**Kick-off: bridge coordinate measuring machine for public training workshops**

Technical colleges and public transport workshops need to check machined parts without sending them to an outside laboratory. They buy by tender, with a witnessed acceptance test to ISO 10360-2, and their own mechanics look after the machine. We plan 150 machines a year.

**Work**
- Measuring volume at least 380 x 450 x 300 mm, for workpieces up to 150 kg.
- Parts 550 mm wide and 300 mm high must pass through the bridge.
- Length error no more than 10 µm over a 350 mm steel gauge, in a room at 20 ± 1 °C.
- Three motorised axes, each at 200 mm/s and up to speed within 0.5 s.
- Probe equipment of 0.5 kg, on a 14 mm shank, 40 mm long, with a flat.

**Place**
- Within 1,050 mm wide, 1,450 mm deep and 2,200 mm high, covers included. Ducts fix the height.
- No more than 400 kg without the workpiece.
- Table top 750 to 950 mm above the floor.
- Machine tools run in the next bay.

**Connections**
- Our existing controller cabinet supplies 24 V, 10 A for motors, and reads RS-422 position signals. Its two cables need 10-pole and 37-pole panel sockets, M28 x 1.
- Compressed air at 0.6 MPa through a 6 mm tube, at most 30 l/min of free air.

**Safety and upkeep**
- In a stop, or if power or air fails, the vertical axis must not drop and no guide may be damaged.
- Level and squareness of the moving parts must be adjustable on site with hand tools.

**Cost**
- Works cost no more than €12,000, without controller and probe.

Layout, processes and suppliers are open.

The designer's answer:

## What 10 µm and 200 mm/s ask for

The error limit rules out guides that stick or wear. The speed sets two load cases: 0.4 m/s² in normal running, and a stop within 10 mm once a limit switch trips, which is 0.2²/(2 × 0.010) = 2 m/s². The second one sizes the drives, so moving mass must stay low.

## What moves: the bridge, not the workpiece

- **Moving table:** the 150 kg workpiece alone needs 300 N to stop. It loses.
- **Cantilever arm:** the ram works up to 611 mm from a guide on the right. With 118 N of carriage there, an arm of the beam's section sags about 67 µm.
- **Moving bridge:** the same beam on two legs, with bolts 739 mm apart, sags about 7 µm (FL³/48EI, counting only its top and bottom walls). This wins.

The left leg's skin and the guideway's inner rim leave 613 mm for the workpiece.

A granite beam of this outline would weigh 31 kg, against 9 kg in hollow aluminium. The moving mass would rise from 46 to 68 kg, and the limit stop to 136 N, more than the drive's peak. The beam is therefore an aluminium extrusion, which also serves the cost aim.

The table is granite, 850 x 1,150 x 80 mm and 231 kg. At 120 mm thick the machine would pass 400 kg. It lies on three isolators, so an uneven floor can't twist it. Two screws under its rear end, with 2.5 mm of gap, catch it if a workpiece near a rear corner tips it, and a prop under each screw keeps the stand from going over with it.

## Air films, and dovetails to hold them closed

Ball rails have drag that reverses. With the drive on the right, 5 N of drag at the left foot, 829 mm away, twists the bridge by 4 N·m. Air films have almost none.

Air pads need preload. A square rail would need extra pads below it. The Y rail is a dovetail instead, with flanks at 14°. Four flank pads at 230 N press the shoe down with 4 × 230 × sin 14° = 223 N. The beam is a dovetail too: four pads under its 45° slopes pull the carriage down with 650 N.

A 55 mm lifting pad has 2,376 mm². At 0.5 MPa its resting load of 360 N uses 30% of area times pressure. Each of the 24 pads breathes through a 0.15 mm ruby orifice, which passes under 1 l/min, so the pads use under 24 l/min.

The aluminium rail grows about 10 µm more than the stone at each end per kelvin. One pin holds its middle, pins in slots guide its ends, and disc springs under its screws let it slide.

## Ram, balance and height

The ram is 40 mm square and 530 mm long. Its 350 mm travel and the 155 mm spanned by its pads take 505 mm of that.

A counterweight would double the vertical mass. An air cylinder with 93 mm² of piston area bears the 22 N of ram and probe at about 0.24 MPa. Standing above the ram, its 410 mm barrel would reach 2,271 mm. Hung inside the 32 mm bore, it lets the machine end at 1,939 mm.

A spring-applied lock grips the cylinder's rod with 80 N whenever its valve loses power or air.

## One drive, three wheels

A screw would need its own alignment on each axis. A toothed belt pulls without steering, and costs less. All axes share a 24 V, 0.09 N·m motor and a 20-tooth pinion; the driven wheel and the belt lengths differ. Thrust is 0.95 × ratio × torque × 2π/0.060 m. Masses are estimates.

| Axis | Ratio | Mass, kg | Start, N | Limit stop, N | Rated / peak, N |
|---|---|---|---|---|---|
| Y | 5 | 46 | 18 | 92 | 45 / 124 |
| X | 2.5 | 12 | 5 | 24 | 22 / 62 |
| Z | 3 | 2.2 | 1 | 9 (in 5 mm) | 27 / 75 |

By estimate, no pad falls below 35 N or rises above 470 N at peak thrust. Lower ratios on X and Z protect their smaller pads.

## Pieces at 150 a year

| Pieces | Material | Process, and what it asks |
|---|---|---|
| Stand | S235 tube | sawn, coped, welded |
| Y rail, beam, ram | aluminium 6061-T6 | extruded with grinding stock, ground, hard anodised, lapped |
| Shoe, left sole | aluminium 6061-T6 | one extrusion for both |
| Legs | aluminium A356 | sand cast; one pattern for both sides, openings that carry the core |
| Deck, jaws, ram head | aluminium 6061-T6 | milled |
| Air pads | phosphor bronze | turned or milled, lapped |
| Leg shells | ABS | vacuum formed; tapered sides |
| Tower, collar, front cap | ABS | injection moulded; 1° draft |
| Dome, drive hood | PA12 | nylon powder printed, no tool |
| Housing, service box | steel DC01 | laser cut, bent |

Bought: granite, motors, belts, 1 µm readers with tape scales, switches, cylinder, rod lock, air service unit and probe.

## Lines that roll beside the stone and behind the beam

Flat cables and air tubes lie on a band of spring steel, 15 x 0.15 mm. On the Y loop's 25.5 mm radius it bends to 206,000 × 0.15/51 = 606 MPa. The lines climb inside the right leg and roll again behind the beam. The probe's lead hangs in a loop beside the mast and runs down inside the ram.

The service box hangs under the table, within the stone's outline, so it adds no width. No solenoid lies before the bearings. Two pressure switches enable the drives, and a non-return valve keeps air in the films for the 0.1 s that a stop takes.

## Building it and setting it

1. Weld the stand; bond inserts into the stone; fit rail, Y drive and service box.
2. Join the beam and both legs on a fixture, and slide this portal onto the rail from the front.
3. Lower the carriage, close its jaws under the beam, then fit mast and ram.
4. Fit belts, stops, lines and covers; map the errors.

Once the stand is level, the props' feet are set 2 mm off the floor and locked with their nuts, so that the machine still stands on three feet. The outer flank pads' screws overhang the stone's edge and set the bridge square. With the shells off, open spanners reach two of the bridge's lifting screws through slots in the legs' feet; a long socket reaches the front one down a 30 mm hole.

## Check against the brief

- **Volume:** met with the reference sphere unscrewed; 430 x 510 x 338 mm between switches and table.
- **Passage:** met with the reference sphere unscrewed from the table; 613 mm wide, 338 mm under the raised probe.
- **Workpiece, 150 kg:** carried near the table's middle. At a rear corner it makes 642 N·m against the stone's 375 N·m, and the table tips onto a catch screw. The screw's arm belongs to the stand, and about three feet alone the 360 kg of a machine without props would make only some 584 N·m at the stone's lever of 165 mm: it could fall over. So a prop under each arm's end reaches down to a foot 2 mm off the floor; once that foot lands, the corner load makes 190 N·m against the stone's 722 N·m. The props are round, 30 mm thick, and pass the conduit by 7 mm; the arms' 40 mm square tube would cut into it. The tipping itself stays open: the supports must move outward, or the buyer agree to a marked loading area.
- **Error, 10 µm:** to be tested to ISO 10360-2, but missed as drawn under full load: 150 kg at mid-span bows the stone about 10 µm (FL³/48EI, 883 mm, 60 GPa), which over 350 mm of Y tilts the bridge 39 µrad, or 12 µm at 300 mm height. A stiffer stone or other supports must be worked out before release. One kelvin costs 4 µm on X, since beam and steel gauge grow differently. A 1 µm change between flank pads 346 mm apart moves the far probe position 1.8 µm; between ram pads 125 mm apart, up to 4.8 µm at the table.
- **Speed and start:** met by calculation; Y starts with 18 of its rated 45 N, and turns its motor at 1,000 of some 4,200 rpm (40 W/0.09 N·m).
- **Probe:** met; 14 H7 socket, 40 mm deep.
- **Size:** met; 921 x 1,292 x 1,939 mm.
- **Mass:** met; 364 kg estimated (stone 231, moving parts 46, stand 61, all else 26; the specified 338 kg leaves out the last); the 72 kg outside stone and stand could grow by half before reaching 400 kg; weigh the first machine.
- **Table height:** met, 850 mm.
- **Vibration:** isolators fitted; to be tested.
- **Controller and air connections:** met. Three motors at 40 W take 5 of the 10 A, before losses. The pads take under 24 of the 30 l/min; the whole machine's air use is to be tested.
- **Stop and failures:** no drop, met by calculation; the lock holds 80 N against 22 N. The films' reserve is to be tested. X and Y have no mechanical brake; resistors slow them, and the time this takes when air fails must be worked out against that reserve.
- **Setting on site:** met for level and squareness. The two inner, sprung flank pads can only be set on the bench.
- **Cost:** not costed; parts, tools and labour must still be priced against €12,000. The extruded beam, shared drive and single leg pattern serve it; five mould tools at 150 a year work against it.

design.py (build123d, millimetres) builds the pieces and their assembly, and ends with product, the parts list, where each made piece names the folder of its shop programs. Part 1 of 5:

FILE: design.py
"""Moving-bridge coordinate measuring machine: granite table, three axes on air bearings, belt drives."""
from contextlib import contextmanager
from functools import cache
from itertools import accumulate, pairwise
from math import copysign, cos, dist, hypot, pi, radians, sin, sqrt, tan

from build123d import *

# x runs along the beam from the middle of the stone, y along the guideway from the stone's front face, z up from the floor.

Y_RANGE, X_RANGE, Z_RANGE = (-300, 230), (-200, 250), (-345, 5)

# Stand
POST_X, POST_Y, REAR_POST_Y = 336, 157, 1040
POSTS = [(-POST_X, POST_Y), (POST_X, POST_Y), (0, REAR_POST_Y)]
POST_D, POST_WALL, POST_FOOT, POST_TOP, POST_PLATE = 120, 4, 6, 720, 20
DIAGONAL = hypot(POST_X, REAR_POST_Y - POST_Y)
TUBE_W, TUBE_WALL, UPPER_H, LOWER_H = 40, 3, 80, 60
UPPER_Z, LOWER_Z, FOOT_RAIL_Z = 622, 115, 80
OUTRIGGER, OUTRIGGER_Z, TILT_GAP = 280, 662, 2.5
PROP_D, PROP_Z, PROP_GAP = 30, 18, 2  # diameter, underside, and the gap between its foot and the floor

# Granite table
TABLE, STONE_W, STONE_L, STONE_T = 850, 850, 1150, 80
STONE_EDGE, STONE_UNDER = STONE_W / 2, TABLE - STONE_T
SPHERE_AT, SPHERE_D, SPHERE_REACH, SPHERE_LEAN = (133, 615), 25, 64, 30
SPHERE_BASE_D, SPHERE_BASE_T, SPHERE_POST_D, SPHERE_POST_H = 75, 12, 20, 106
INSERT_D, INSERT_L, INSERT_SUNK, INSERT_GROOVE = 14, 20, 0.3, (10, 13)
INSERTS = [(SPHERE_AT[0] - 175 * i, SPHERE_AT[1] + 200 * j) for i in range(3) for j in range(-2, 2)]
STONE_INSERTS, BOND = {4: (9, 14), 6: (12, 16)}, 0.2  # thread: diameter and length; the room for epoxy

# Air bearings, at 0.5 MPa; each passes under 1 l/min. Their loads in N, with the carriage at its worse end:
#            bears on 7, 5, 3 microns   at rest   at rated thrust   least and most at peak thrust
# lift pad       420, 550, 750            360           400                 50, 470
# flank pad      205, 300, 450            230           295                 50, 410
# jaw pad        290, 380, 510            230           300                 35, 425
# ram pad         90, 125, 185             85            95                 55, 115
# The grooves and the orifice's seat hold under a seventh of the film's air
FILM, PAD_T, LIFT_PAD_T, PAD_CORNER = 0.01, 9, 12, 3
LIFT_PAD_D, JAW_PAD_D, FLANK_PAD, RAM_PAD = 55, 45, (60, 25), (30, 19)
JET_D, PAD_PORT, GALLERY_D, GALLERY_Z, SEAT_DEPTH = 0.8, 4, 3.3, 3.3, 3.5
ORIFICE_D, ORIFICE_T, ORIFICE_BORE, ORIFICE_SEAT = 1.5, 0.5, 0.15, (1.55, 0.55)
GROOVE, GROOVE_RING = 0.06, 0.7  # depth of the 90 degree grooves; the ring's share of the pad's width
ADJUSTER_D, ADJUSTER_PITCH, ADJUSTER_L, LONG_ADJUSTER_L, ADJUSTER_HEX = 8, 0.75, 28, 60, (6, 4)
BALL_R = ADJUSTER_D / 2
BALL_RISE = BALL_R * sqrt(2) - SEAT_DEPTH
# Three DIN 2093 discs in series: diameter, bore, free and fitted height. They press with 230 and 85 N
FLANK_DISCS, RAM_DISCS = (10, 5.2, 2.25, 1.87), (8, 4.2, 1.65, 1.3)
# A shoulder screw passes loosely through the wall into each pad's back: it keeps the pad on its ball, and from turning
KEEPER_D, KEEPER_HOLE, KEEPER_PLAY, KEEPER_AT, RAM_KEEPER_AT = 4, 4.5, 1, (-13, 0), (11, 5.5)
KEEPER_L, RAM_KEEPER_L, LONG_KEEPER_L = 14, 12, 45
PAD_ROOM, PAD_WALL = 10, 12
PORT_PITCH, MANIFOLD_W, MANIFOLD_T, MANIFOLD_BORE_Y = 7, 18, 10, 2.5

# Y guide: a dovetail rail on the stone's right margin, and the shoe that rides it
RIGHT_X, LEFT_X = 395, -384
RAIL_TOP, RAIL_HALF, RAIL_FLANK, RAIL_Y = 882, 33, 14, (5, 1145)
# The rail grows more than the stone. One pin fixes its middle, two in slots guide its ends, and its screws hold it down through disc
# springs of 380 N, so that it slides at 230 N and bows the stone by under a micron at any temperature
RAIL_BOLTS, RAIL_PIN, RAIL_SLOTS = [75 + 200 * k for k in range(6)], 575, (125, 1025)
RAIL_DISCS, RAIL_BOLT_SUNK, RAIL_LEAD_IN = (16, 8.2, 2.1, 1.5), 15, 2
SHOE_Y, SHOE_UNDER, SHOE_ROOF, FLANK_PAD_Z = (408, 818), 852, 896, 865.5
SHOE_PADS, FLANK_PADS, SOLE_PAD, NUT_SUNK = (438, 778), (440, 786), 655, 1
LEG_BOLTS, LEG_PINS = [(x, y) for x in (-24, 24) for y in (520, 725)], [(-24, 545), (-24, 700)]
CABLE_SLOT, SHOE_MANIFOLD = (38, 654, 704, 11), (-8, 600)  # x, from y, to y, width
ARM_X, ARM_Y, ARM_L, ARM_SCREW_X, Y_SCALE_Z = (432, 457), 600, 64, 438, 840
FLAG_T, FLAG_SCREWS = 20, [(-44, 857), (-46, 865)]
SHELL_SCREWS, SHELL_SCREW_Z, SHELL_SCREW_HEAD = (442, 805), 892, 15
SHELL_BOSS, SHELL_BOSS_D = (762, 1341), 16

# Guideway housing
HOUSING_X, HOUSING_TOP, HOUSING_END, HOUSING_SHEET, HOUSING_LIP = (305, 478), 891, 1250, 1.5, 24
CAP_X, FRONT_CAP_L, REAR_CAP_Y, CAP_WALL = 292, 42, 1105, 3
CAP_NOTCH, CAP_BLEND = (388, 848, 28), 5  # from x, up to z, depth
PANEL_IN, PANEL_SCREWS = 378, [(392, STONE_L / 2 + y) for y in (-540, -250, 0, 250, 540)]
RIM_FOOT, RIM_SCREWS = 22, [(293, 40 + 340 * k) for k in range(4)]
FRONT_CAP_SCREWS, REAR_CAP_SCREW, REAR_CAP_FOOT = [(318, 18), (362, 18)], (1130, 862), (420, 1232)
CAP_BACK, CAP_BOSS, CAP_BOSS_D, PANEL_END = -0.5, (465, 863), 10, 22
CONDUIT_AT, CONDUIT_D = (338, 1212), 28

# The two rolling loops: flat cables and air tubes lie in layers on a cambered band of spring steel, 15 x 0.15, which carries the upper run
BAND_T, BAND_POST, LAYERS = 0.15, 4.3, {"signal": 1.7, "readers": 4.7, "power": 7.7, "air": 11.2}  # the band's way from its post, and the layers' from the band
Y_LOOP, Y_LOOP_R, Y_LOOP_X = (320, 810), 25.5, 468.5  # the bend's centre, the band's radius and its lane
Y_TIE_POST, ARM_POST = (1060, Y_LOOP[1] - Y_LOOP_R + BAND_POST), (622, Y_LOOP[1] + Y_LOOP_R - BAND_POST)
CAP_TIE_POST, CAP_INSET = (1105, Y_TIE_POST[1]), 4  # a second post holds the lines so far inward, clear of the rear cap's edge
LOOP_GUIDE_X, LOOP_GUIDE_Y, LOOP_GUIDE_TOP, LOOP_GUIDE_FOOT = 460.5, (110, 1030), 825, 16
X_LOOP, X_LOOP_R, X_LOOP_Y, X_TIE = (-195, 1353.8), 58.5, 884, 100
DECK_POST = (-45, X_LOOP[1] + X_LOOP_R - BAND_POST)

# Bridge legs: x from the leg's seam
LEG_HALF, LEG_HALF_Z, LEG_TAPER = 55, 870, 2.5
LEG_FOOT, LEG_TOP, LEFT_SKIRT, RIGHT_SKIRT = 913, 1317, 856, 872
APRON = 860  # the right inner shell hangs this low between the pads
HEEL_Y, HEEL_LEAN = 830, 2.5
SHELL, SEAM, SHELL_GAP, ARCH_Y, ARCH_TOP = 2.5, 1.5, 1.5, 390, 898
LEG_WALL, LEG_FLANGE, LEG_EYE, LEG_THROAT, LEG_THROAT_Y, STRUT_HOLE_TOP = 5, 14, 30, 44, SHOE_PADS[1], 1200
SPANNER_WAY = (56, 10)  # slots across the foot, under the shells: two open spanners set and lock a lift pad's screw through them
LEG_FRONT = [(380, 830), (379, 900), (382, 968), (396, 1040), (428, 1120), (482, 1212), (524, 1273), (562, 1316), (602, 1343), (655, 1361), (725, 1372), (800, 1376), (832, 1376)]
GASKET_LINE = [(870, 928), (740, 929), (640, 935), (542, 958), (477, 992), (451, 1042), (459, 1095), (493, 1172), (546, 1254), (596, 1291), (680, 1314), (760, 1323), (870, 1327)]
GASKET_W, GASKET_T = 7, 5
WINDOW = [(560, 996), (524, 988), (490, 1005), (467, 1044), (474, 1091), (507, 1164), (558, 1241), (585, 1261), (606, 1260), (621, 1232), (621, 1165), (607, 1095), (594, 1052), (579, 1018)]
SCOOP = [(600, 951), (544, 965), (482, 998), (458, 1043), (466, 1093), (500, 1168), (552, 1248), (599, 1283), (660, 1296), (712, 1262), (728, 1170), (722, 1070), (695, 992), (652, 958)]

# Crossbeam: a hollow dovetail, y from its middle
BEAM_Y, BEAM_HALF, BEAM_TOP, BEAM_FACE, BEAM_WALL, BEAM_WEB = 655, 120, 1382, 20, 6, 10
BEAM_SLOPE = BEAM_TOP - BEAM_FACE - LEG_TOP
END_PLATE_T = 8
BEAM_X = (LEFT_X + END_PLATE_T, RIGHT_X - END_PLATE_T)
BEAM_BOLT_IN, BEAM_BOLTS, BEAM_PINS = 20, (-38, 38), (-22, 22)
# The bolts pass through solid plugs in the beam's ends. On the guided leg a knee, under the shell, gives the corner a second row of bolts
BEAM_PLUG_L, BEAM_PLUG_SEAT, KNEE_SCREWS = 24, 1371, [(-20, 1331), (20, 1331), (62, 1345)]
KNEE, KNEE_T, KNEE_SEAT, KNEE_SUNK = [(606, 1327, 2), (633, 1341, 20), (700, 1353, 20), (735, 1353, 3)], 29, 1326, 9
END_SCREWS, END_RECESS_D, END_SUNK = [(-110, 1372), (110, 1372), (0, 1335)], 10.5, 3  # button heads lie flush, and clamp one diameter of plate
GUARD_Y, GUARD_Z, GUARD_SHEET, GUARD_LIPS, GUARD_SCREWS = 902, (1280, 1430), 1.5, (48, 75), (1305, 1405)
HOOD_X, HOOD_LEAD_X, HOOD_FRONT, HOOD_SCREWS = 298, 350, [(779, 1386), (779, 1402), (806, 1430)], [(800, 1412), (818, 1420)]
X_STOP_Y, X_SCALE_Y, BRIDGE_BLOCK = 762, 612, (300, 1385)

# Carriage: x from the ram's axis
RAM_X, RAM_Y = -16, 468
DECK_Z, DECK_HALF, TAIL_HALF, FORK_HALF, DECK_Y = (1396, 1412), 89, 58, 53, (448, 505, 700, 740, 808)
DECK_PADS = [(-60, 565), (60, 565), (0, 722)]
DECK_WINDOWS = [(24, 70, 590, 682), (-70, -24, 606, 682)]
JAW_W, JAW_T, JAW_GAP, JAW_PAD, JAW_SCREW_X = 36, 12, 2, 22.5, 11
FRONT_JAW_X, REAR_JAW_X = 62, 39
FORK_SCREWS, DECK_MANIFOLD_Y, DECK_BLOCK_Y = (457, 495), 764, 799
FORK_SEAT, FORK_PLAY, FORK_SUNK = 39, (0.02, 0.1), 6  # the prongs slide into grooves milled in the sleeve: their floor, and the play at each side and in height
NOSE, NOSE_D, NOSE_CAP_D, NOSE_CAP_L, BUTTON_D = (355, 1341), 60, 62, 38, 28
NOSE_WALL, NOSE_PLUG_T = 2, 10
COVER_HALF, COVER_WALL, COVER_UNDER, COVER_END, LID_Y, LID_TOP = 92, 3, 1302, 738, 515, 1424
ARM_T, ARM_ROUND, ARM_NOSE_D, COVER_SCREWS, COVER_SCREW_Z = 25, 3, 68, (540, 690), 1404
COVER_POST, COVER_POST_L = (443, 1328), 50  # takes a hand's push on the nose into the sleeve
LID_SCREWS = [(-78, 692), (78, 692)]
COLLAR_Z, COLLAR_HALF, COLLAR_BOX = (1421, 1476), 66, (52, 408)
ARCH_IN, GROMMET_HOLE = (490, 1350), 25

# Ram, its sleeve and the tower
RAM, RAM_BORE, RAM_Z, RAM_SCREW, RAM_LEAD_IN = 40, 32, (1308, 1838), 15, 1.5
SLEEVE, SLEEVE_BORE, SLEEVE_CORNER, SLEEVE_Z, PAD_LEVELS, PAD_PAIR, SLEEVE_PORT_Z = 80, 60, 6, (1320, 1470), (1332, 1457), 10, 1376
SLEEVE_MANIFOLD_Z, CAP_T, CAP_SCREWS = 1356, 8, [(-35, 484), (35, 484), (-33, 501), (33, 501)]
MAST_X, MAST_Y, MAST_TOP, MAST_SCREWS, CROWN_SCREWS = (-15, 0), (502, 537), 1916, (515, 529), (510, 528)
HEAD_T, PLUG_T, BUFFER_AT, Z_SWITCH_Y, Z_SCALE_X = 18, 10, (17, 499), 512, -14
MAST_GAP = 3  # between the mast and the ram's head; the limit switches stand out of the mast, and are set by their thread
SHANK_D, SHANK_L, SHANK_FLAT, SPIGOT_D = 14, 40, 6.5, 31.6
PROBE_HEAD_L, PROBE_L, STYLUS_L, RUBY_D = 40, 38, 30, 3  # the ball meets the table 1.5 before the lower limit switch trips
TIE_POST = (514, 1838)
BARREL_D, BARREL_L, ROD_D, LOCK_D, LOCK_L, LOCK_PORT, PROBE_LEAD_X = 16, 410, 5, 22, 30, (18, 24), -14

# Ram cover: height, half width, back
TOWER = [(1476, 62, 563), (1560, 60, 556), (1700, 57, 552), (1830, 54, 551), (1939, 51, 550)]
TOWER_FRONT, TOWER_WIDEST = 435, 489
TOWER_WALL, TOWER_GAP, TOWER_SEAM, BOSS, BOSS_D, BOSS_X, BOSS_SEAT = 2.5, 4, (494, 1789), (531, 1826), 34, 58, 50
BACK_SCREWS, BEAD_H, BEAD_GAP, BEAD_W = (1600, 1750), 3, 0.6, 1.6  # the bead on the collar in which the tower stands

# Belt drives, alike but for the wheel, which suits each axis's thrust to its mass and its pads: GT2 belts 9 wide, a pinion of 20 teeth
# with 6.5 or more in mesh and 39 N in its belt at the motor's peak, then a pulley of 30
BELT_PITCH, BELT_T, BELT_W = 2, 1, 9
PINION, WHEELS, SHORT_BELTS, PULLEY = 20, {"Y": 100, "X": 50, "Z": 60}, {"Y": 232, "X": 170, "Z": 182}, 30
CENTRES, MOTOR_SLIDE, SHAFT_PLAY = 49.3, 1, 0.02  # the motor tensions the stock belt in its slots
BLOCK_T, BLOCK_HALF, BLOCK_NOSE, BLOCK_END, BLOCK_WEB, BLOCK_SCREWS = 16, 22, 14, 66, 5, (13, 24)
BELT_PLANE, DRIVE_PLANE, SHORT_BELT_PLANE = 20, 23, 7  # the long belt from an idler's seat and from a drive's block; the short belt from the block
SHAFT_D, SHAFT_FLAT, SHAFT_FLAT_FROM, SHAFT_END = 8, 0.5, 10, 35
MOTOR_D, MOTOR_L, MOTOR_PCD, MOTOR_SHAFT, MOTOR_PILOT = 35, 60, 26, 4, 12
BEARING, BEARING_FLANGE = (8, 16, 5), (18, 1.1)  # F688
IDLER_T, IDLER_OFF, IDLER_SCREWS, CLAMP_T, CLAMP_SCREW = 10, 13, (16, 28), 3, 8
Y_BELT_Z, Y_IDLER_Y, X_IDLER_X, Z_IDLER_Z = 810, 50, -362, 1903
# On the stone the screws stand far apart and far from its edges, for their inserts
Y_IDLER_SCREWS, DRIVE_PLATE, DRIVE_PLATE_T, DRIVE_PLATE_SCREWS = (16, 46), (328, 422, 780, 844), 12, [(x, z) for x in (340, 385) for z in (792, 828)]

# Stops, limit switches and readers. What trips a switch passes it by, and the axis brakes before it meets its buffer
STOP_W, STOP_L, STOP_H, STOP_EYE, STOP_SCREWS, BUFFER_D, BUFFER_L, Y_STOP_X = 16, 38, 30, 21, (14, 32), 12, 15, 318
SWITCH_L, SWITCH_GAP, SWITCH_AHEAD, STRIKER_UNDER = 30, 1, 10, 14
BAR_SWITCH, BAR_SPOT, BAR_HOLES = (59, 8), 5, (34, 54)  # length and side; its sensing spot and its holes from its tip
BAR_TIP, BAR_MID = -BUFFER_L - SWITCH_AHEAD - BAR_SPOT, STRIKER_UNDER - SWITCH_GAP - BAR_SWITCH[1] / 2
READER, READER_WINDOW, READER_SCREW, READER_CROSS, SCALE_W, SCALE_T = (30, 13, 13), -7, 7, 12, 6, 0.2

# Service box on the right diagonal: x along the diagonal, y up, z outward
BOX, BOX_AT, BOX_SHEET, BOX_LIP, LID_LIP = (340, 280, 128), (580, 480), 1.5, 22, 16
HANGER, HANGER_X, HANGER_Z = (20, 6), 155, (120, 690)
RIVET_NUT_D, RIVET_NUT_L, RIVET_NUT_HEAD = 7, 11, (10, 1)  # M5
HANGER_SCREWS, BOX_SCREWS, LID_SCREWS_AT = (145, 660), (-100, 100), (150, 129)
AIR_AT, AIR_PITCH, AIR_OUT, REGULATOR_AT = (-120, -85), 42, 30, (115, 20)
INLET_AT, POWER_SOCKET_AT, SOCKET_AT, GLAND_AT = (-148, 75), (30, 85), (75, 85), (128, 70)
BOARD, BOARD_AT, BOARD_HOLES, BOARD_RISE = (150, 90, 1.6), (-45, 70), (70, 40), 10
PLUGS = {
    "supply": (-58, 28), "motors": (-36, 32), "signals": (0, 32), "readers": (42, 32),
    "Y motor": (-52, 10), "X motor": (-39, 10), "Z motor": (-26, 10), "trunk signal": (0, 12), "trunk readers": (42, 12), "Y tacho": (-8, -3),
    "Y front limit": (58, -14), "Y rear limit": (58, -32), "balance switch": (36, -34), "bearing switch": (20, -34),
}

PITCHES = {2: 0.4, 3: 0.5, 4: 0.7, 5: 0.8, 6: 1, 8: 1.25, 10: 1.5, 12: 1.75, 16: 2}
CLEARANCE = {3: 3.4, 4: 4.5, 5: 5.5, 6: 6.6, 8: 9}
HEADS = {3: (5.5, 2.5), 4: (7, 3), 5: (8.5, 4), 6: (10, 5), 8: (13, 6)}  # ISO 4762: head, key
DOWEL_D, DOWEL_L, LEAD_IN = 6, 14, 0.4  # each reamed hole has this chamfer
PIN_SLOT = (10, DOWEL_D + 0.02)  # of the dowels in a row, one stands in a round hole and the others in slots, so that their distance may vary
LOCK_WASHERS = {4: (4.3, 7, 0.5), 5: (5.3, 9, 0.6), 6: (6.4, 10, 0.7)}  # thread: bore, diameter and thickness
LIMITER_D, LIMITER_BORE, LIMITER_L, LIMITER_FLANGE = 6, 4.3, 4, (7.5, 1)  # a flanged metal sleeve takes an M4 screw's clamp in a moulding
G_QUARTER = (13.157, 1.337)  # G1/4, ISO 228: diameter and pitch
X, Y, Z = Vector(1, 0, 0), Vector(0, 1, 0), Vector(0, 0, 1)
BOTH = (-1, 1)
DRAFT = tan(radians(1))


def tip_r(teeth):
    """A GT2 pulley's outside radius."""
    return teeth * BELT_PITCH / (2 * pi) - 0.25


STRAND = tip_r(PULLEY) + BELT_T
X_BELT_Y, X_BELT_Z = BEAM_Y + BEAM_HALF + BELT_PLANE, DECK_Z[0] - STRAND
Z_BELT_Y, Y_BELT_X = RAM_Y + SLEEVE / 2 + BLOCK_HALF, STONE_EDGE + BELT_PLANE
Y_STOPS = (SHOE_Y[0] - FLAG_T + Y_RANGE[0] - BUFFER_L, SHOE_Y[1] + FLAG_T + Y_RANGE[1] + BUFFER_L)
X_STOPS = (RAM_X - TAIL_HALF + X_RANGE[0] - BUFFER_L, RAM_X + TAIL_HALF + X_RANGE[1] + BUFFER_L)


def frame(at, x, z):
    return Plane(Vector(at), x_dir=x, z_dir=z).location


def facing(at, way):
    """A place whose z points that way."""
    way = Vector(way).normalized()
    return frame(at, (X if abs(way.X) < 0.9 else Y).project_to_plane(Plane(origin=(0, 0, 0), z_dir=way)), way)


def spot(place, *at):
    return (place * Pos(*at)).position


def way_of(place, way):
    return spot(place, *way) - place.position


# A drive: x toward the motor, z along the shaft, from the block's pulley face. An idler: x toward the drive, z from its seat.
Y_DRIVE = frame((Y_BELT_X - DRIVE_PLANE, STONE_L + DRIVE_PLATE_T + BLOCK_HALF, Y_BELT_Z), Z, X)
X_DRIVE = frame((BEAM_X[1] - BLOCK_HALF, X_BELT_Y + DRIVE_PLANE, X_BELT_Z), -Z, -Y)
Z_DRIVE = frame((BELT_PLANE - DRIVE_PLANE, Z_BELT_Y, DECK_Z[1] + BLOCK_HALF), Y, X)
Y_IDLER = frame((STONE_EDGE, Y_IDLER_Y, Y_BELT_Z), Y, X)
X_IDLER = frame((X_IDLER_X, BEAM_Y + BEAM_HALF, X_BELT_Z), X, Y)
Z_IDLER = frame((0, Z_BELT_Y, Z_IDLER_Z), -Z, X)
IDLER_SIDE = {"Y": -1, "X": 1, "Z": -1}
Y_STOP_PLACES = [frame((Y_STOP_X, y, TABLE), Y * way, Z) for y, way in zip(Y_STOPS, BOTH)]
X_STOP_PLACES = [frame((x, X_STOP_Y, BEAM_TOP), X * way, Z) for x, way in zip(X_STOPS, BOTH)]
ALONG_DIAGONAL = Vector(-POST_X, REAR_POST_Y - POST_Y, 0) / DIAGONAL
OUTWARD = ALONG_DIAGONAL.cross(Z)
BOX_PLACE = frame(Vector(POST_X, POST_Y, BOX_AT[1]) + ALONG_DIAGONAL * BOX_AT[0] + OUTWARD * (TUBE_W / 2 + RIVET_NUT_HEAD[1] + HANGER[1]), ALONG_DIAGONAL, OUTWARD)


# ---- Features ----


def slab(x0, x1, y0, y1, z0, z1):
    return Solid.make_box(abs(x1 - x0), abs(y1 - y0), abs(z1 - z0), Plane((min(x0, x1), min(y0, y1), min(z0, z1))))


def block(*sides, mode=Mode.ADD):
    add(slab(*sides), mode=mode)


def rod(at, way, d, length, mode=Mode.ADD):
    with Locations(facing(at, way)):
        Cylinder(d / 2, length, align=(Align.CENTER, Align.CENTER, Align.MIN), mode=mode)


def outline(points):
    """A face through corners (u, v) or (u, v, radius)."""
    face = Face(Wire.make_polygon([Vector(*p[:2]) for p in points]))
    for p in points:
        if len(p) > 2:
            face = face.fillet_2d(p[2], [face.vertices().sort_by_distance(Vector(*p[:2]))[0]])
    return face if face.normal_at().Z > 0 else -face


def oblong(u0, u1, v0, v1, r=0):
    return outline([(u, v, r) if r else (u, v) for u, v in ((u0, v0), (u1, v0), (u1, v1), (u0, v1))])


def mirrored(half):
    """The corners of a symmetric outline, from its right half."""
    return half + [(-p[0], *p[1:]) for p in reversed(half)]


def prism(face, axis, start, end, mode=Mode.ADD):
    """Extrudes a face along x (drawn in y, z), y (drawn in x, z) or z."""
    plane = {"x": Plane.YZ.offset(start), "y": Plane.XZ.offset(-start), "z": Plane.XY.offset(start)}[axis]
    extrude(face.face().moved(plane.location), amount=end - start, dir={"x": X, "y": Y, "z": Z}[axis], mode=mode)


def tapered(faces, axis, start, end):
    """A solid from one face to another, drawn as for prism."""
    plane = {"x": Plane.YZ.offset, "y": lambda at: Plane.XZ.offset(-at), "z": Plane.XY.offset}[axis]
    return Solid.make_loft([face.outer_wire().moved(plane(at).location) for face, at in zip(faces, (start, end))], ruled=True)


def cone(at, way, d, length):
    """A boss that narrows by its draft."""
    return Solid.make_cone(d / 2, d / 2 - DRAFT * length, length).moved(facing(at, way))


def turned(points, mode=Mode.ADD):
    """Revolves corners (radius, z) about z."""
    revolve(outline(points).moved(Plane.XZ.location), Axis.Z, mode=mode)


def hexagon(flats, z0, z1, mode=Mode.ADD):
    r = flats / sqrt(3)
    prism(outline([(r * cos(k * pi / 3), r * sin(k * pi / 3)) for k in range(6)]), "z", z0, z1, mode)


def drill(p, spots, way, d, depth, blind=False, pitch=0, ream=False, flat=False, run_out=1.0):
    """Holes from these spots inward. A blind one ends in the drill's point, under a thread after 3.5 pitches of core hole. The piece keeps their list."""
    if not hasattr(p, "holes"):
        p.blank, p.holes = p.part, []
    core = round(d - pitch + 0.001, 1) if pitch else round(d - 0.2, 1) if ream else d
    deep = depth + (3.5 * pitch + run_out * ream) * blind
    steps = ([(d / 2 + LEAD_IN, 0), (d / 2, LEAD_IN)] if ream else [(d / 2, 0)]) + [(d / 2, depth)] + ([(core / 2, depth), (core / 2, deep)] if deep > depth else [])
    tool = Solid.revolve(outline([(0, 0), *steps, (0, deep + 0.3 * core * (blind and not flat))]).moved(Plane.XZ.location), 360, Axis.Z)
    add([tool.moved(facing(at, way)) for at in spots], mode=Mode.SUBTRACT)
    p.holes += [dict(at=Vector(at), way=Vector(way).normalized(), d=d, depth=depth, core=core, deep=deep, blind=blind, pitch=pitch, ream=ream, flat=flat) for at in spots]


def tap(p, spots, way, d, depth, blind=True, pitch=0):
    drill(p, spots, way, d, depth, blind, pitch or PITCHES[d])


def clear(p, spots, way, d, depth, sunk=0):
    """Clearance holes for screws of size d, counterbored so deep."""
    drill(p, spots, way, CLEARANCE[d], depth)
    if sunk:
        drill(p, spots, way, HEADS[d][0] + 1, sunk, blind=True, flat=True)


def limiter_seats(p, spots, way, depth):
    """Holes for the sleeves of M4 screws, under counterbores for their heads."""
    drill(p, spots, way, LIMITER_D, depth)
    drill(p, spots, way, HEADS[4][0] + 1, depth - LIMITER_L, blind=True, flat=True)


def lead_in(at, out, end, size):
    """Chamfers the end of a guide face. at: a point of that edge; out: the way the face looks; end: the way the guide ends."""
    wedge = outline([(-size - 2, 2), (2, 2), (2, -size - 2)]).moved(Plane.XZ.offset(-60).location)
    add(Solid.extrude(wedge, Y * -120).moved(frame(at, end, out)), mode=Mode.SUBTRACT)


def stud(p, at, way, d, length, pitch=0):
    """An outside thread."""
    rod(at, way, d, length)
    p.studs = getattr(p, "studs", []) + [dict(at=Vector(at), way=Vector(way), d=d, depth=length, pitch=pitch or PITCHES[d])]


def finished(p):
    part = p.part
    part.blank, part.holes, part.studs, part.folds = getattr(p, "blank", part), getattr(p, "holes", []), getattr(p, "studs", []), getattr(p, "folds", None)
    return part


def fold(p, plane, size, t, flanges, corner=0):
    """A sheet of this outside size, lying on a plane about its middle. flanges: for each edge (0, 90, 180, 270 degrees) the outside lengths in turn, negative where bent down. Inside radius t."""
    p.folds = dict(plane=plane, size=size, t=t, panels=[], bends=[])
    half = {side: size[side // 90 % 2] / 2 - (2 * t if side in flanges else 0) for side in range(0, 360, 90)}
    add(slab(-half[180], half[0], -half[270], half[90], 0, t).moved(plane.location))
    p.folds["half"] = half
    for side, lengths in flanges.items():
        v0, v1 = -half[(side + 270) % 360] + corner, half[(side + 90) % 360] - corner
        at = plane.location * Rot(0, 0, side) * Pos(half[side], 0, 0)
        for k, length in enumerate(lengths):
            turn, pivot = copysign(90, length), Pos(0, 0, 2 * t if length > 0 else -t)
            add(Solid.revolve(oblong(v0, v1, 0, t).moved(Plane.YZ.location), 90, Axis(pivot.position, Y * -turn)).moved(at))
            at = at * pivot * Rot(0, -turn, 0) * pivot.inverse()
            flat = abs(length) - 2 * t * (1 + (k < len(lengths) - 1))
            add(slab(0, flat, v0, v1, 0, t).moved(at))
            p.folds["panels"].append(dict(side=side, at=at, flat=flat, span=(v0, v1), turn=turn))
            at = at * Pos(flat, 0, 0)


# ---- Stand, table and guideway ----


@cache
def make_stand_post():
    with BuildPart() as p:
        turned([(POST_D / 2 - POST_WALL, 0), (POST_D / 2, 0), (POST_D / 2, POST_TOP - POST_FOOT - 2 * POST_PLATE), (POST_D / 2 - POST_WALL, POST_TOP - POST_FOOT - 2 * POST_PLATE)])
    return finished(p)


@cache
def make_post_plate():
    with BuildPart() as p:
        rod((0, 0, 0), Z, POST_D, POST_PLATE)
        tap(p, [(0, 0, POST_PLATE)], -Z, 16, POST_PLATE, blind=False)
    return finished(p)


def coped_tube(p, span, height, both=True):
    """A tube along x, from one post's middle to the next, cut to their round."""
    start = sqrt((POST_D / 2) ** 2 - (TUBE_W / 2) ** 2) + 0.5
    prism(oblong(-TUBE_W / 2, TUBE_W / 2, 0, height, 4), "x", start, span - start * both)
    prism(oblong(TUBE_WALL - TUBE_W / 2, TUBE_W / 2 - TUBE_WALL, TUBE_WALL, height - TUBE_WALL, 1), "x", 0, span, Mode.SUBTRACT)
    for x in (0, span)[: 1 + both]:
        rod((x, 0, 0), Z, POST_D + 0.2, height, Mode.SUBTRACT)
    drill(p, [(span / 2, 0, 0)], Z, 5, TUBE_WALL)  # vent


@cache
def make_front_rail():
    with BuildPart() as p:
        coped_tube(p, 2 * POST_X, UPPER_H)
    return finished(p)


@cache
def make_diagonal(height, screw_z=None):
    with BuildPart() as p:
        coped_tube(p, DIAGONAL, height)
        if screw_z:
            drill(p, [(BOX_AT[0] + s * HANGER_X, -TUBE_W / 2, screw_z) for s in BOTH], Y, RIVET_NUT_D, TUBE_WALL)  # for rivet nuts
    return finished(p)


def make_upper_left_diagonal():
    return make_diagonal(UPPER_H)


def make_upper_right_diagonal():
    return make_diagonal(UPPER_H, HANGER_SCREWS[1] - UPPER_Z)


def make_lower_left_diagonal():
    return make_diagonal(LOWER_H)


def make_lower_right_diagonal():
    return make_diagonal(LOWER_H, HANGER_SCREWS[0] - LOWER_Z)


@cache
def make_outrigger():
    with BuildPart() as p:
        coped_tube(p, OUTRIGGER, TUBE_W, both=False)
    return finished(p)


@cache
def make_outrigger_end():
    with BuildPart() as p:
        block(0, TUBE_W, -TUBE_W / 2, TUBE_W / 2, 0, TUBE_W)
        tap(p, [(TUBE_W / 2, 0, TUBE_W)], -Z, 12, TUBE_W, blind=False)
    return finished(p)


@cache
def make_prop():
    """Stands under an outrigger's end, so that the stand can't fall over; round and slim, to clear the conduit"""
    r, length = PROP_D / 2, OUTRIGGER_Z - PROP_Z - POST_PLATE
    with BuildPart() as p:
        turned([(r - POST_WALL, 0), (r, 0), (r, length), (r - POST_WALL, length)])
    return finished(p)


@cache
def make_prop_end():
    with BuildPart() as p:
        rod((0, 0, 0), Z, PROP_D, POST_PLATE)
        tap(p, [(0, 0, POST_PLATE)], -Z, 16, POST_PLATE, blind=False)
    return finished(p)


# The stone's hidden inserts: thread, spots, and the way their face looks
STONE_FIXINGS = [
    (6, [(*at, STONE_UNDER) for at in PANEL_SCREWS], -Z),
    (4, [(*at, STONE_UNDER) for at in FRONT_CAP_SCREWS], -Z),
    (4, [(*at, TABLE) for at in RIM_SCREWS] + [spot(place, x, 0, 0) for place in Y_STOP_PLACES for x in STOP_SCREWS], Z),
    (4, [spot(Y_IDLER, x, IDLER_SIDE["Y"] * IDLER_OFF, 0) for x in Y_IDLER_SCREWS] + [(STONE_EDGE, *at) for at in (Y_TIE_POST, CAP_TIE_POST)], X),
    (6, [(x, STONE_L, z) for x, z in DRIVE_PLATE_SCREWS], Y),
]
RAIL_PINS = [(RIGHT_X, y, TABLE) for y in (RAIL_PIN, *RAIL_SLOTS)]


@cache
def make_granite():
    """Bought sawn, core-drilled and lapped. Every thread and pin in it is bonded in."""
    with BuildPart() as p:
        block(-STONE_EDGE, STONE_EDGE, 0, STONE_L, STONE_UNDER, TABLE)
        chamfer(p.edges(), 1.5)
        drill(p, [(*at, TABLE) for at in INSERTS], -Z, INSERT_D, INSERT_L + INSERT_SUNK, blind=True, flat=True)
        clear(p, [(RIGHT_X, y, STONE_UNDER) for y in RAIL_BOLTS], Z, 8, STONE_T)
        drill(p, [(RIGHT_X, y, STONE_UNDER) for y in RAIL_BOLTS], Z, RAIL_DISCS[0] + 1, RAIL_BOLT_SUNK, blind=True, flat=True)
        drill(p, RAIL_PINS, -Z, DOWEL_D + BOND, DOWEL_L / 2, blind=True, flat=True)
        for thread, spots, out in STONE_FIXINGS:
            d, length = STONE_INSERTS[thread]
            drill(p, spots, -out, d + BOND, length + INSERT_SUNK, blind=True, flat=True)
    return finished(p)


@cache
def make_table_insert():
    r, (high, deep) = INSERT_D / 2 - 0.05, INSERT_GROOVE
    with BuildPart() as p:
        turned([(0, -INSERT_L), (r - 0.5, -INSERT_L), (r, 0.5 - INSERT_L), (r, -deep), (r - 0.8, -deep), (r - 0.8, -high), (r, -high), (r, -0.3), (r - 0.3, 0), (0, 0)])
        tap(p, [(0, 0, 0)], -Z, 8, INSERT_L, blind=False)
    return finished(p)


@cache
def make_sphere_base():
    r = SPHERE_BASE_D / 2
    with BuildPart() as p:
        turned([(0, 0), (r - 0.5, 0), (r, 0.5), (r, SPHERE_BASE_T - 2), (r - 2, SPHERE_BASE_T), (0, SPHERE_BASE_T)])
        clear(p, [(0, 0, SPHERE_BASE_T)], -Z, 8, SPHERE_BASE_T)
    return finished(p)


STEM_ROOT = Vector(0, 0, SPHERE_POST_H)
STEM_WAY = Vector(0, -sin(radians(SPHERE_LEAN)), cos(radians(SPHERE_LEAN)))
STEM_SEAT = STEM_ROOT + STEM_WAY * (SPHERE_POST_D / 2)


@cache
def make_sphere_post():
    """Its domed head takes the sphere's leaning stem."""
    r = SPHERE_POST_D / 2
    with BuildPart() as p:
        turned([(0, 0), (r, 0), (r, SPHERE_POST_H + r, r - 0.5), (0, SPHERE_POST_H + r)])
        turned([(0, 0), (3, 0), (3, -SPHERE_BASE_T + 2), (0, -SPHERE_BASE_T + 2)])
        stud(p, (0, 0, 2 - SPHERE_BASE_T), -Z, 8, 14)
        tap(p, [STEM_SEAT + STEM_WAY * 0.3], -STEM_WAY, 5, 9)
    return finished(p)


def rail_half(z):
    return RAIL_HALF - (RAIL_TOP - z) * tan(radians(RAIL_FLANK))


def rail_section(stock=0.0):
    """With stock on its base, its top and its flanks."""
    low, high = Vector(rail_half(RAIL_TOP - 3), RAIL_TOP - 3), Vector(RAIL_HALF - 4, RAIL_TOP)
    bevel, out = low - high, Vector(cos(radians(RAIL_FLANK)), -sin(radians(RAIL_FLANK)))
    low, high = low + bevel * stock / bevel.dot(out), high + bevel * stock / bevel.Y
    return outline(mirrored([(rail_half(TABLE - stock) + stock / out.X, TABLE - stock), (low.X, low.Y), (high.X, high.Y)]))


def flank_way(side):
    return Vector(side * cos(radians(RAIL_FLANK)), 0, -sin(radians(RAIL_FLANK)))


def flank_spot(side, y):
    return Vector(side * rail_half(FLANK_PAD_Z), y, FLANK_PAD_Z)


RAIL_FACES = [(Vector(0, RAIL_Y[0], RAIL_TOP), Z)] + [(flank_spot(s, RAIL_Y[0]), flank_way(s)) for s in BOTH]
PIN_DEPTH = DOWEL_L / 2 + 1


def pin_slot(x, y):
    """A slot along y for a dowel."""
    return Pos(x, y) * SlotOverall(*PIN_SLOT, rotation=90)


@cache
def make_guide_rail():
    slots = [pin_slot(0, y) for y in RAIL_SLOTS]
    with BuildPart() as p:
        prism(rail_section(), "y", *RAIL_Y)
        for at, out in RAIL_FACES:
            lead_in(at, out, -Y, RAIL_LEAD_IN)
        for slot in slots:
            prism(slot, "z", TABLE, TABLE + PIN_DEPTH, Mode.SUBTRACT)
        tap(p, [(0, y, TABLE) for y in RAIL_BOLTS], Z, 8, 18)
        drill(p, [(0, RAIL_PIN, TABLE)], Z, DOWEL_D, PIN_DEPTH, blind=True, ream=True, run_out=0)
    return finished(p)


@cache
def make_drive_plate():
    """Carries the Y drive on the stone's rear face"""
    with BuildPart() as p:
        prism(oblong(*DRIVE_PLATE, 3), "y", STONE_L, STONE_L + DRIVE_PLATE_T)
        clear(p, [(x, STONE_L + DRIVE_PLATE_T, z) for x, z in DRIVE_PLATE_SCREWS], -Y, 6, DRIVE_PLATE_T)
        tap(p, [spot(Y_DRIVE, x, BLOCK_HALF, -BLOCK_T / 2) for x in BLOCK_SCREWS], -Y, 5, DRIVE_PLATE_T, blind=False)
    return finished(p)


@cache
def make_loop_guide():
    """A fence on the outer panel's flange, between the Y belt and the rolling loop"""
    with BuildPart() as p:
        plane = Plane((LOOP_GUIDE_X, sum(LOOP_GUIDE_Y) / 2, (STONE_UNDER + LOOP_GUIDE_TOP) / 2), x_dir=Z, z_dir=-X)
        fold(p, plane, (LOOP_GUIDE_TOP - STONE_UNDER, LOOP_GUIDE_Y[1] - LOOP_GUIDE_Y[0]), HOUSING_SHEET, {180: [LOOP_GUIDE_FOOT]})
    return finished(p)


@cache
def make_outer_panel():
    """The guideway's outer wall. Its lower flange is screwed under the stone, and a flange at its front end holds the cap."""
    low = STONE_UNDER - HOUSING_SHEET
    with BuildPart() as p:
        plane = Plane((HOUSING_X[1], (CAP_BACK + HOUSING_END) / 2, (low + HOUSING_TOP) / 2), x_dir=Z, z_dir=-X)
        fold(p, plane, (HOUSING_TOP - low, HOUSING_END - CAP_BACK), HOUSING_SHEET, {0: [HOUSING_LIP], 180: [HOUSING_X[1] - PANEL_IN], 270: [PANEL_END]}, corner=0.3)
        clear(p, [(CAP_BOSS[0], CAP_BACK, CAP_BOSS[1])], Y, 4, HOUSING_SHEET)
        clear(p, [(*at, low) for at in PANEL_SCREWS], Z, 6, HOUSING_SHEET)
        clear(p, [(*REAR_CAP_FOOT, low)], Z, 4, HOUSING_SHEET)
        clear(p, [(HOUSING_X[1], *REAR_CAP_SCREW)], -X, 4, HOUSING_SHEET)
    return finished(p)


@cache
def make_inner_rim():
    with BuildPart() as p:
        plane = Plane((HOUSING_X[0], STONE_L / 2, (TABLE + HOUSING_TOP) / 2), x_dir=Z, z_dir=X)
        fold(p, plane, (HOUSING_TOP - TABLE, STONE_L), HOUSING_SHEET, {0: [HOUSING_LIP + 2], 180: [-RIM_FOOT]})
        clear(p, [(*at, TABLE + HOUSING_SHEET) for at in RIM_SCREWS], -Z, 4, HOUSING_SHEET)
    return finished(p)


def insert_seats(p, spots, way):
    """Holes for M4 heat-set inserts."""
    drill(p, spots, way, 5, 8.5, blind=True, flat=True)


@cache
def cap_body(under):
    """The front cap as a solid, or the room within it."""
    w, (notch_x, notch_z, notch_deep), lean = under, CAP_NOTCH, DRAFT * FRONT_CAP_L
    low, high, left, right, back, front = STONE_UNDER - CAP_WALL + w, HOUSING_TOP - w, CAP_X + w, HOUSING_X[1] - w, CAP_BACK, w - FRONT_CAP_L
    notch = lambda by: outline([(notch_x - w - by, low - 9), (right + 9, low - 9), (right + 9, notch_z + w + by), (notch_x - w - by, notch_z + w + by, 12 + w)])
    hollow = tapered([notch(0), notch(1.5)], "y", front + notch_deep, front - 10)
    hollow = hollow.fillet(CAP_BLEND + w, [e for e in hollow.faces().sort_by(Axis.Y)[-1].edges() if e.center().X < right and e.center().Z > low])
    with BuildPart() as p:
        prism(outline([(back, low), (front, low + lean, 14 - w), (front, high - lean, 28 - w), (back, high)]), "x", left - 1, right + 1)
        prism(outline([(left, back), (left + lean, front), (right - lean, front), (right, back)]), "z", low - 1, high + 1, Mode.INTERSECT)
        fillet([e for e in p.edges() if e.bounding_box().size.X < 2 and e.center().Y < -1], 7 - w)
        add(hollow, mode=Mode.SUBTRACT)
        fillet(p.edges(Select.NEW), CAP_BLEND - 1 - w)
    return p.part


def cap_tongue():
    """Reaches under the stone"""
    (x0, y), (x1, _) = FRONT_CAP_SCREWS
    section = lambda by: oblong(x0 - 12 + 8 * by, x1 + 12 - 8 * by, STONE_UNDER - CAP_WALL + by, STONE_UNDER - by)
    return tapered([section(0), section(0.23)], "y", CAP_BACK, y + 8)


def cap_room():
    """What the core takes from the cap: the inside round a boss, and the boss's hole for an insert"""
    (x, z), deep = CAP_BOSS, FRONT_CAP_L + CAP_BACK - CAP_WALL
    boss = cone((x, CAP_BACK - deep, z), Y, CAP_BOSS_D + 2 * DRAFT * deep, deep + 1)
    hole = Solid.make_cylinder(2.5, 8.5).fuse(cone((0, 0, 8.5), Z, 5, deep - 8.7)).moved(facing((x, CAP_BACK, z), -Y))
    return [cap_body(CAP_WALL) - boss, hole]


@cache
def make_front_cap():
    with BuildPart() as p:
        add(cap_body(0))
        add(cap_room(), mode=Mode.SUBTRACT)
        add(cap_tongue())
        clear(p, [(*at, STONE_UNDER - CAP_WALL) for at in FRONT_CAP_SCREWS], Z, 4, CAP_WALL)
    return finished(p)


@cache
def make_rear_cap():
    """Covers the Y drive behind the stone and takes the conduit."""
    t, behind = HOUSING_SHEET, HOUSING_END - STONE_L - 1
    left, right, high = HOUSING_X[0] + t + 0.5, HOUSING_X[1] - t, HOUSING_TOP - t - 0.2
    with BuildPart() as p:
        plane = Plane(((left + right) / 2, HOUSING_END, (STONE_UNDER + high) / 2), x_dir=X, z_dir=-Y)
        fold(p, plane, (right - left, high - STONE_UNDER), t, {0: [HOUSING_END - REAR_CAP_SCREW[0] + 14], 90: [HOUSING_END - REAR_CAP_Y], 180: [behind], 270: [behind]}, corner=0.3)
        drill(p, [(*CONDUIT_AT, STONE_UNDER)], Z, 32.5, t)
        drill(p, [(*REAR_CAP_FOOT, STONE_UNDER)], Z, 5.4, t)
        drill(p, [(right, *REAR_CAP_SCREW)], -X, 5.4, t)
    return finished(p)


# ---- Service box ----

AIR_SCREWS = [(AIR_AT[0] + k * AIR_PITCH, AIR_AT[1]) for k in (0, 3)]
REGULATOR_SCREWS = [(REGULATOR_AT[0] + s * 11, REGULATOR_AT[1]) for s in BOTH]
BOARD_SCREWS = [(BOARD_AT[0] + s * BOARD_HOLES[0], BOARD_AT[1] + t * BOARD_HOLES[1]) for s in BOTH for t in BOTH]
BOX_FIXINGS = [(s * HANGER_X, y) for s in BOTH for y in BOX_SCREWS]
LID_FIXINGS = [(s * LID_SCREWS_AT[0], t * LID_SCREWS_AT[1]) for s in BOTH for t in BOTH]
FLOOR = -BOX[1] / 2


@cache
def make_hanger():
    with BuildPart() as p:
        block(-HANGER[0] / 2, HANGER[0] / 2, HANGER_Z[0] - BOX_AT[1], HANGER_Z[1] - BOX_AT[1], -HANGER[1], 0)
        clear(p, [(0, z - BOX_AT[1], 0) for z in HANGER_SCREWS], -Z, 5, HANGER[1])
        tap(p, [(0, y, 0) for y in BOX_SCREWS], -Z, 5, HANGER[1], blind=False)
    return finished(p)


@cache
def make_service_box():
    t = BOX_SHEET
    with BuildPart() as p:
        fold(p, Plane.XY, BOX[:2], t, {90: [BOX[2], BOX_LIP], 270: [BOX[2], BOX_LIP], 0: [BOX[2] - 4], 180: [BOX[2] - 4]}, corner=0.3)
        clear(p, [(*at, t) for at in BOX_FIXINGS], -Z, 5, t)
        clear(p, [(*at, t) for at in AIR_SCREWS + REGULATOR_SCREWS], -Z, 4, t)
        drill(p, [(*at, t) for at in BOARD_SCREWS], -Z, 4.2, t)
        drill(p, [(*at, BOX[2]) for at in LID_FIXINGS], -Z, 5.4, t)
        for (x, z), d in [((AIR_AT[0] + k * AIR_PITCH, AIR_OUT), 35) for k in (1, 2)] + [(INLET_AT, 14.5), (POWER_SOCKET_AT, 28.5), (SOCKET_AT, 28.5), (GLAND_AT, 32.5)]:
            drill(p, [(x, FLOOR, z)], Y, d, t)
    return finished(p)


@cache
def make_box_lid():
    t = BOX_SHEET
    with BuildPart() as p:
        fold(p, Plane((0, 0, BOX[2] + t), x_dir=X, z_dir=-Z), (BOX[0] + 2 * t + 2, BOX[1] + 2 * t + 2), t, {side: [LID_LIP] for side in range(0, 360, 90)}, corner=0.3)
        clear(p, [(*at, BOX[2] + t) for at in LID_FIXINGS], -Z, 4, t)
    return finished(p)


@cache
def make_interface_board():
    with BuildPart() as p:
        block(-BOARD[0] / 2, BOARD[0] / 2, -BOARD[1] / 2, BOARD[1] / 2, 0, BOARD[2])
        drill(p, [(s * BOARD_HOLES[0], t * BOARD_HOLES[1], BOARD[2]) for s in BOTH for t in BOTH], -Z, 3.2, BOARD[2])
    return finished(p)


# ---- Air bearings and drives ----


def cup_depth(discs):
    """From a sprung pad's back to the floor under its disc springs; the ball lies in the upper disc's bore."""
    _, bore, _, fitted = discs
    return sqrt(BALL_R**2 - (bore / 2) ** 2) - BALL_RISE + fitted


def groove_reach(length, width):
    """The ring of grooves from the pad's middle, along and across."""
    return (length - (1 - GROOVE_RING) * width) / 2, GROOVE_RING * width / 2


@cache
def make_pad(length, width, t, discs=None, keeper=KEEPER_AT):
    """Round or oblong; the lapped face lies on z = 0. Air comes in at the +x end, passes the orifice, and spreads through a cross and a ring of grooves.
    The back has a cone for the ball, or a cup for a stack of disc springs."""
    r, (along, across) = length / 2, groove_reach(length, width)
    vee = lambda at: [(at - 2 * GROOVE, -GROOVE), (at + 2 * GROOVE, -GROOVE), (at, GROOVE)]
    with BuildPart() as p:
        if length == width:
            turned([(0, 0), (r - 0.3, 0), (r, 0.3), (r, t - 1), (r - 1, t), (0, t)])
        else:
            prism(oblong(-r, r, -width / 2, width / 2, PAD_CORNER), "z", 0, t)
        if not discs:
            turned([(0, t), (SEAT_DEPTH, t), (0, t - SEAT_DEPTH)], Mode.SUBTRACT)
        tap(p, [(r, 0, GALLERY_Z)], -X, PAD_PORT, 4)
        drill(p, [(r, 0, GALLERY_Z)], -X, GALLERY_D, r + 1, blind=True)
        drill(p, [(0, 0, 0)], Z, JET_D, GALLERY_Z)
        drill(p, [(0, 0, 0)], Z, *ORIFICE_SEAT, blind=True, flat=True)
        tap(p, [(*keeper, t)], -Z, 3, 4.5)
        if discs:
            drill(p, [(0, 0, t)], -Z, discs[0] + 0.2, cup_depth(discs), blind=True, flat=True)
        for k in (0,) if length == width else (-1, 0, 1):
            prism(outline(vee(k * across)), "x", -along, along, Mode.SUBTRACT)
            prism(outline(vee(k * along)), "y", -across, across, Mode.SUBTRACT)
        if length == width:
            turned(vee(along), Mode.SUBTRACT)
    return finished(p)


def make_lift_pad():
    return make_pad(LIFT_PAD_D, LIFT_PAD_D, LIFT_PAD_T)

def make_flank_pad():
    return make_pad(*FLANK_PAD, PAD_T)


def make_sprung_flank_pad():
    return make_pad(*FLANK_PAD, PAD_T, FLANK_DISCS)


def make_jaw_pad():
    return make_pad(JAW_PAD_D, JAW_PAD_D, PAD_T)


def make_sprung_jaw_pad():
    return make_pad(JAW_PAD_D, JAW_PAD_D, PAD_T, FLANK_DISCS)


def make_ram_pad():
    return make_pad(*RAM_PAD, PAD_T, None, RAM_KEEPER_AT)


def make_sprung_ram_pad():
    return make_pad(*RAM_PAD, PAD_T, RAM_DISCS, RAM_KEEPER_AT)


def keeper_spot(at, out, inlet, keeper=KEEPER_AT):
    """Where a pad's keeper passes the wall, beside its adjuster at this spot."""
    return spot(frame(at, inlet, out), *keeper, 0)


def lift_seat(p, at, inlet, guide, wall, keeper=KEEPER_L, nut_sunk=0):
    """The holes over a lift pad: the thread for its adjuster, and the way for its keeper, whose head is sunk."""
    beside = keeper_spot(at, Z, inlet)
    tap(p, [at], -Z, ADJUSTER_D, wall, False, ADJUSTER_PITCH)
    drill(p, [beside], -Z, KEEPER_HOLE, wall)
    drill(p, [beside], -Z, 7, at[2] - guide - LIFT_PAD_T - keeper + KEEPER_PLAY, blind=True, flat=True)
    if nut_sunk:
        drill(p, [at], -Z, 16, nut_sunk, blind=True, flat=True)


@cache
def make_adjuster(length=ADJUSTER_L):
    """A fine screw with a ball end about the origin. Its hexagon takes an open spanner from the side, and the lock nut passes over it."""
    top, (flats, high) = length - BALL_R, ADJUSTER_HEX
    with BuildPart() as p:
        with BuildSketch(Plane.XZ):
            with BuildLine():
                RadiusArc((0, -BALL_R), (BALL_R, 0), -BALL_R)
                Polyline((BALL_R, 0), (BALL_R, top), (0, top), (0, -BALL_R))
            make_face()
        revolve(axis=Axis.Z)
        p.blank, p.holes = p.part, []
        p.studs = [dict(at=Vector(0, 0, top - high), way=-Z, d=ADJUSTER_D, depth=min(top - high, 24), pitch=ADJUSTER_PITCH)]
        with BuildSketch(Plane.XY.offset(top - high)):
            Circle(ADJUSTER_D)
            RegularPolygon(flats / 2, 6, major_radius=False, mode=Mode.SUBTRACT)
        extrude(amount=high, mode=Mode.SUBTRACT)
    return finished(p)


def make_long_adjuster():
    return make_adjuster(LONG_ADJUSTER_L)


def manifold_half(ports):
    return min((ports - 1) * PORT_PITCH / 2 + 11, 40)  # the bore is drilled from both ends, 10 d deep at most


def manifold_ports(ports):
    return [((k - (ports - 1) / 2) * PORT_PITCH, MANIFOLD_W / 2, MANIFOLD_T / 2) for k in range(ports)]


def manifold_screws(ports):
    return [(s * (manifold_half(ports) - 8), 4 - MANIFOLD_W / 2) for s in BOTH]


@cache
def make_manifold(ports=7):
    half = manifold_half(ports)
    with BuildPart() as p:
        block(-half, half, -MANIFOLD_W / 2, MANIFOLD_W / 2, 0, MANIFOLD_T)
        for s in BOTH:
            drill(p, [(s * half, MANIFOLD_BORE_Y, MANIFOLD_T / 2)], X * -s, 4.2, half + 0.5, blind=True)
            tap(p, [(s * half, MANIFOLD_BORE_Y, MANIFOLD_T / 2)], X * -s, 5, 6)
        tap(p, manifold_ports(ports), -Y, 3, MANIFOLD_W / 2 - MANIFOLD_BORE_Y - 0.5, blind=False)
        clear(p, [(*at, MANIFOLD_T) for at in manifold_screws(ports)], -Z, 3, MANIFOLD_T)
    return finished(p)


def make_ram_manifold():
    return make_manifold(10)


WEB_FROM = round(CENTRES - MOTOR_D / 2 - 3)
MOTOR_SCREWS = [(CENTRES + s * MOTOR_PCD / 2 * sqrt(0.5), t * MOTOR_PCD / 2 * sqrt(0.5)) for s in BOTH for t in BOTH]


@cache
def make_drive_block():
    """Carries the motor in slots on a thin web, and the pulley shaft in two flanged bearings."""
    with BuildPart() as p:
        prism(outline([(x, s * y, 3) for s in BOTH for x, y in [(-BLOCK_NOSE, BLOCK_HALF - 10), (10 - BLOCK_NOSE, BLOCK_HALF), (BLOCK_END, BLOCK_HALF)][::-s]]), "z", -BLOCK_T, 0)
        block(WEB_FROM, BLOCK_END, -BLOCK_HALF, BLOCK_HALF, -BLOCK_T, -BLOCK_WEB, mode=Mode.SUBTRACT)
        with BuildSketch():
            for spots, width in (([(CENTRES, 0)], MOTOR_PILOT + 0.1), (MOTOR_SCREWS, CLEARANCE[3])):
                with Locations(*spots):
                    SlotCenterToCenter(2 * MOTOR_SLIDE, width)
        extrude(amount=-BLOCK_WEB, mode=Mode.SUBTRACT)
        drill(p, [(0, 0, 0)], -Z, BEARING[1] + 0.02, BLOCK_T, ream=True)
        clear(p, [(x, -BLOCK_HALF, -BLOCK_T / 2) for x in BLOCK_SCREWS], Y, 5, 2 * BLOCK_HALF)
    return finished(p)


@cache
def make_drive_shaft():
    r, head = (SHAFT_D - SHAFT_PLAY) / 2, -BLOCK_T - BEARING_FLANGE[1]
    with BuildPart() as p:
        turned([(0, head - 2), (SHAFT_D / 2 + 0.7, head - 2), (SHAFT_D / 2 + 1, head - 1.7), (SHAFT_D / 2 + 1, head), (r, head), (r, SHAFT_END - 0.5), (r - 0.5, SHAFT_END), (0, SHAFT_END)])
        p.blank, p.holes = p.part, []
        block(SHAFT_D / 2 - SHAFT_FLAT, r, -r, r, SHAFT_FLAT_FROM, SHAFT_END, mode=Mode.SUBTRACT)
    return finished(p)


@cache
def make_idler_block(screws=IDLER_SCREWS):
    """Slides on its two screws to tension the belt."""
    side = -1
    with BuildPart() as p:
        prism(oblong(-8, screws[1] + 8, -side * 7, side * (IDLER_OFF + 7), 3), "z", 0, IDLER_T)
        with BuildSketch():
            SlotCenterPoint((sum(screws) / 2, side * IDLER_OFF), (screws[1] + 3, side * IDLER_OFF), CLEARANCE[4])
        extrude(amount=IDLER_T, mode=Mode.SUBTRACT)
        tap(p, [(0, 0, IDLER_T)], -Z, 5, IDLER_T, blind=False)
    return finished(p)


def make_long_idler_block():
    return make_idler_block(Y_IDLER_SCREWS)


@cache
def make_belt_clamp():
    with BuildPart() as p:
        prism(oblong(-8, 8, -CLAMP_SCREW - 4.5, CLAMP_SCREW + 4.5, 2), "z", 0, CLAMP_T)
        clear(p, [(0, s * CLAMP_SCREW, CLAMP_T) for s in BOTH], -Z, 3, CLAMP_T)
    return finished(p)


@cache
def make_stop_block():
    """Holds a buffer that looks along -x, and a limit switch on either side."""
    with BuildPart() as p:
        block(0, STOP_L, -STOP_W / 2, STOP_W / 2, 0, STOP_H)
        clear(p, [(x, 0, STOP_H) for x in STOP_SCREWS], -Z, 4, STOP_H)
        tap(p, [(0, 0, STOP_EYE)], X, 4, 7)
        tap(p, [(BAR_TIP + x, -STOP_W / 2, BAR_MID) for x in BAR_HOLES], Y, 3, STOP_W, blind=False)
    return finished(p)


# ---- Bridge ----


def leg_half(z, under=0):
    """Half the leg's thickness at a height, so far under the shell's face."""
    return LEG_HALF - (z - LEG_HALF_Z) * tan(radians(LEG_TAPER)) - under


def side_way(side):
    """The way that a leg's side face looks."""
    return Vector(side * cos(radians(LEG_TAPER)), 0, sin(radians(LEG_TAPER)))


def heel(z):
    return HEEL_Y + (z - LEFT_SKIRT) * tan(radians(HEEL_LEAN))


def inset(points, by, closed=False):
    """A curve's points, moved to the right of its way."""
    curve = Edge.make_spline([Vector(*p) for p in points], periodic=closed)
    ways = [curve.tangent_at(Vector(*p)) for p in points]
    return [(p[0] + by * w.Y, p[1] - by * w.X) for p, w in zip(points, ways)]


def steps(points):
    return [0, *accumulate(dist(a, b) for a, b in pairwise(points))]


def leg_section(share, front, rear, under, corner):
    """The leg's side outline, drawn in at front and rear, at a share of the way from the seam to the side face."""
    at = lambda y, z: Vector(share * leg_half(z, under), y, z)
    line = inset(LEG_FRONT, front)
    line[0], top = (line[0][0], LEG_FRONT[0][1]), line[-1][1]
    back, round_in = heel(top - corner) - rear, corner * (1 - sqrt(0.5))
    line[-1] = (back - corner, top)
    spots = [at(*p) for p in line]
    turn, foot = at(back, top - corner), at(heel(line[0][1]) - rear, line[0][1])
    return Wire([Edge.make_spline(spots, parameters=steps(LEG_FRONT)), Edge.make_three_point_arc(spots[-1], at(back - round_in, top - round_in), turn), Edge.make_line(turn, foot), Edge.make_line(foot, spots[0])])


@cache
def shell_body(under):
    """Half the leg's skin as a solid, or what lies so far under it."""
    rows = [(-0.1, -0.5, -0.3), (0.2, 1, 0.6), (0.45, 2.6, 1.3), (0.65, 5, 2), (0.8, 8.2, 2.9), (0.9, 12, 4.2), (0.96, 16, 6), (1, 21, 9)]
    return Solid.make_loft([leg_section(s, f + under * (1 - 0.8 * s**4), r + under * (1 - 0.6 * s**6), under, 16 - r - under) for s, f, r in rows])


def gasket_face(by):
    """All that lies within the gasket's middle line, grown by so much."""
    line = [Vector(*p) for p in inset(GASKET_LINE, -by)]
    face = Face(Wire([Edge.make_spline(line, parameters=steps(GASKET_LINE)), Edge.make_line(line[-1], line[0])]))
    return face if face.normal_at().Z > 0 else -face
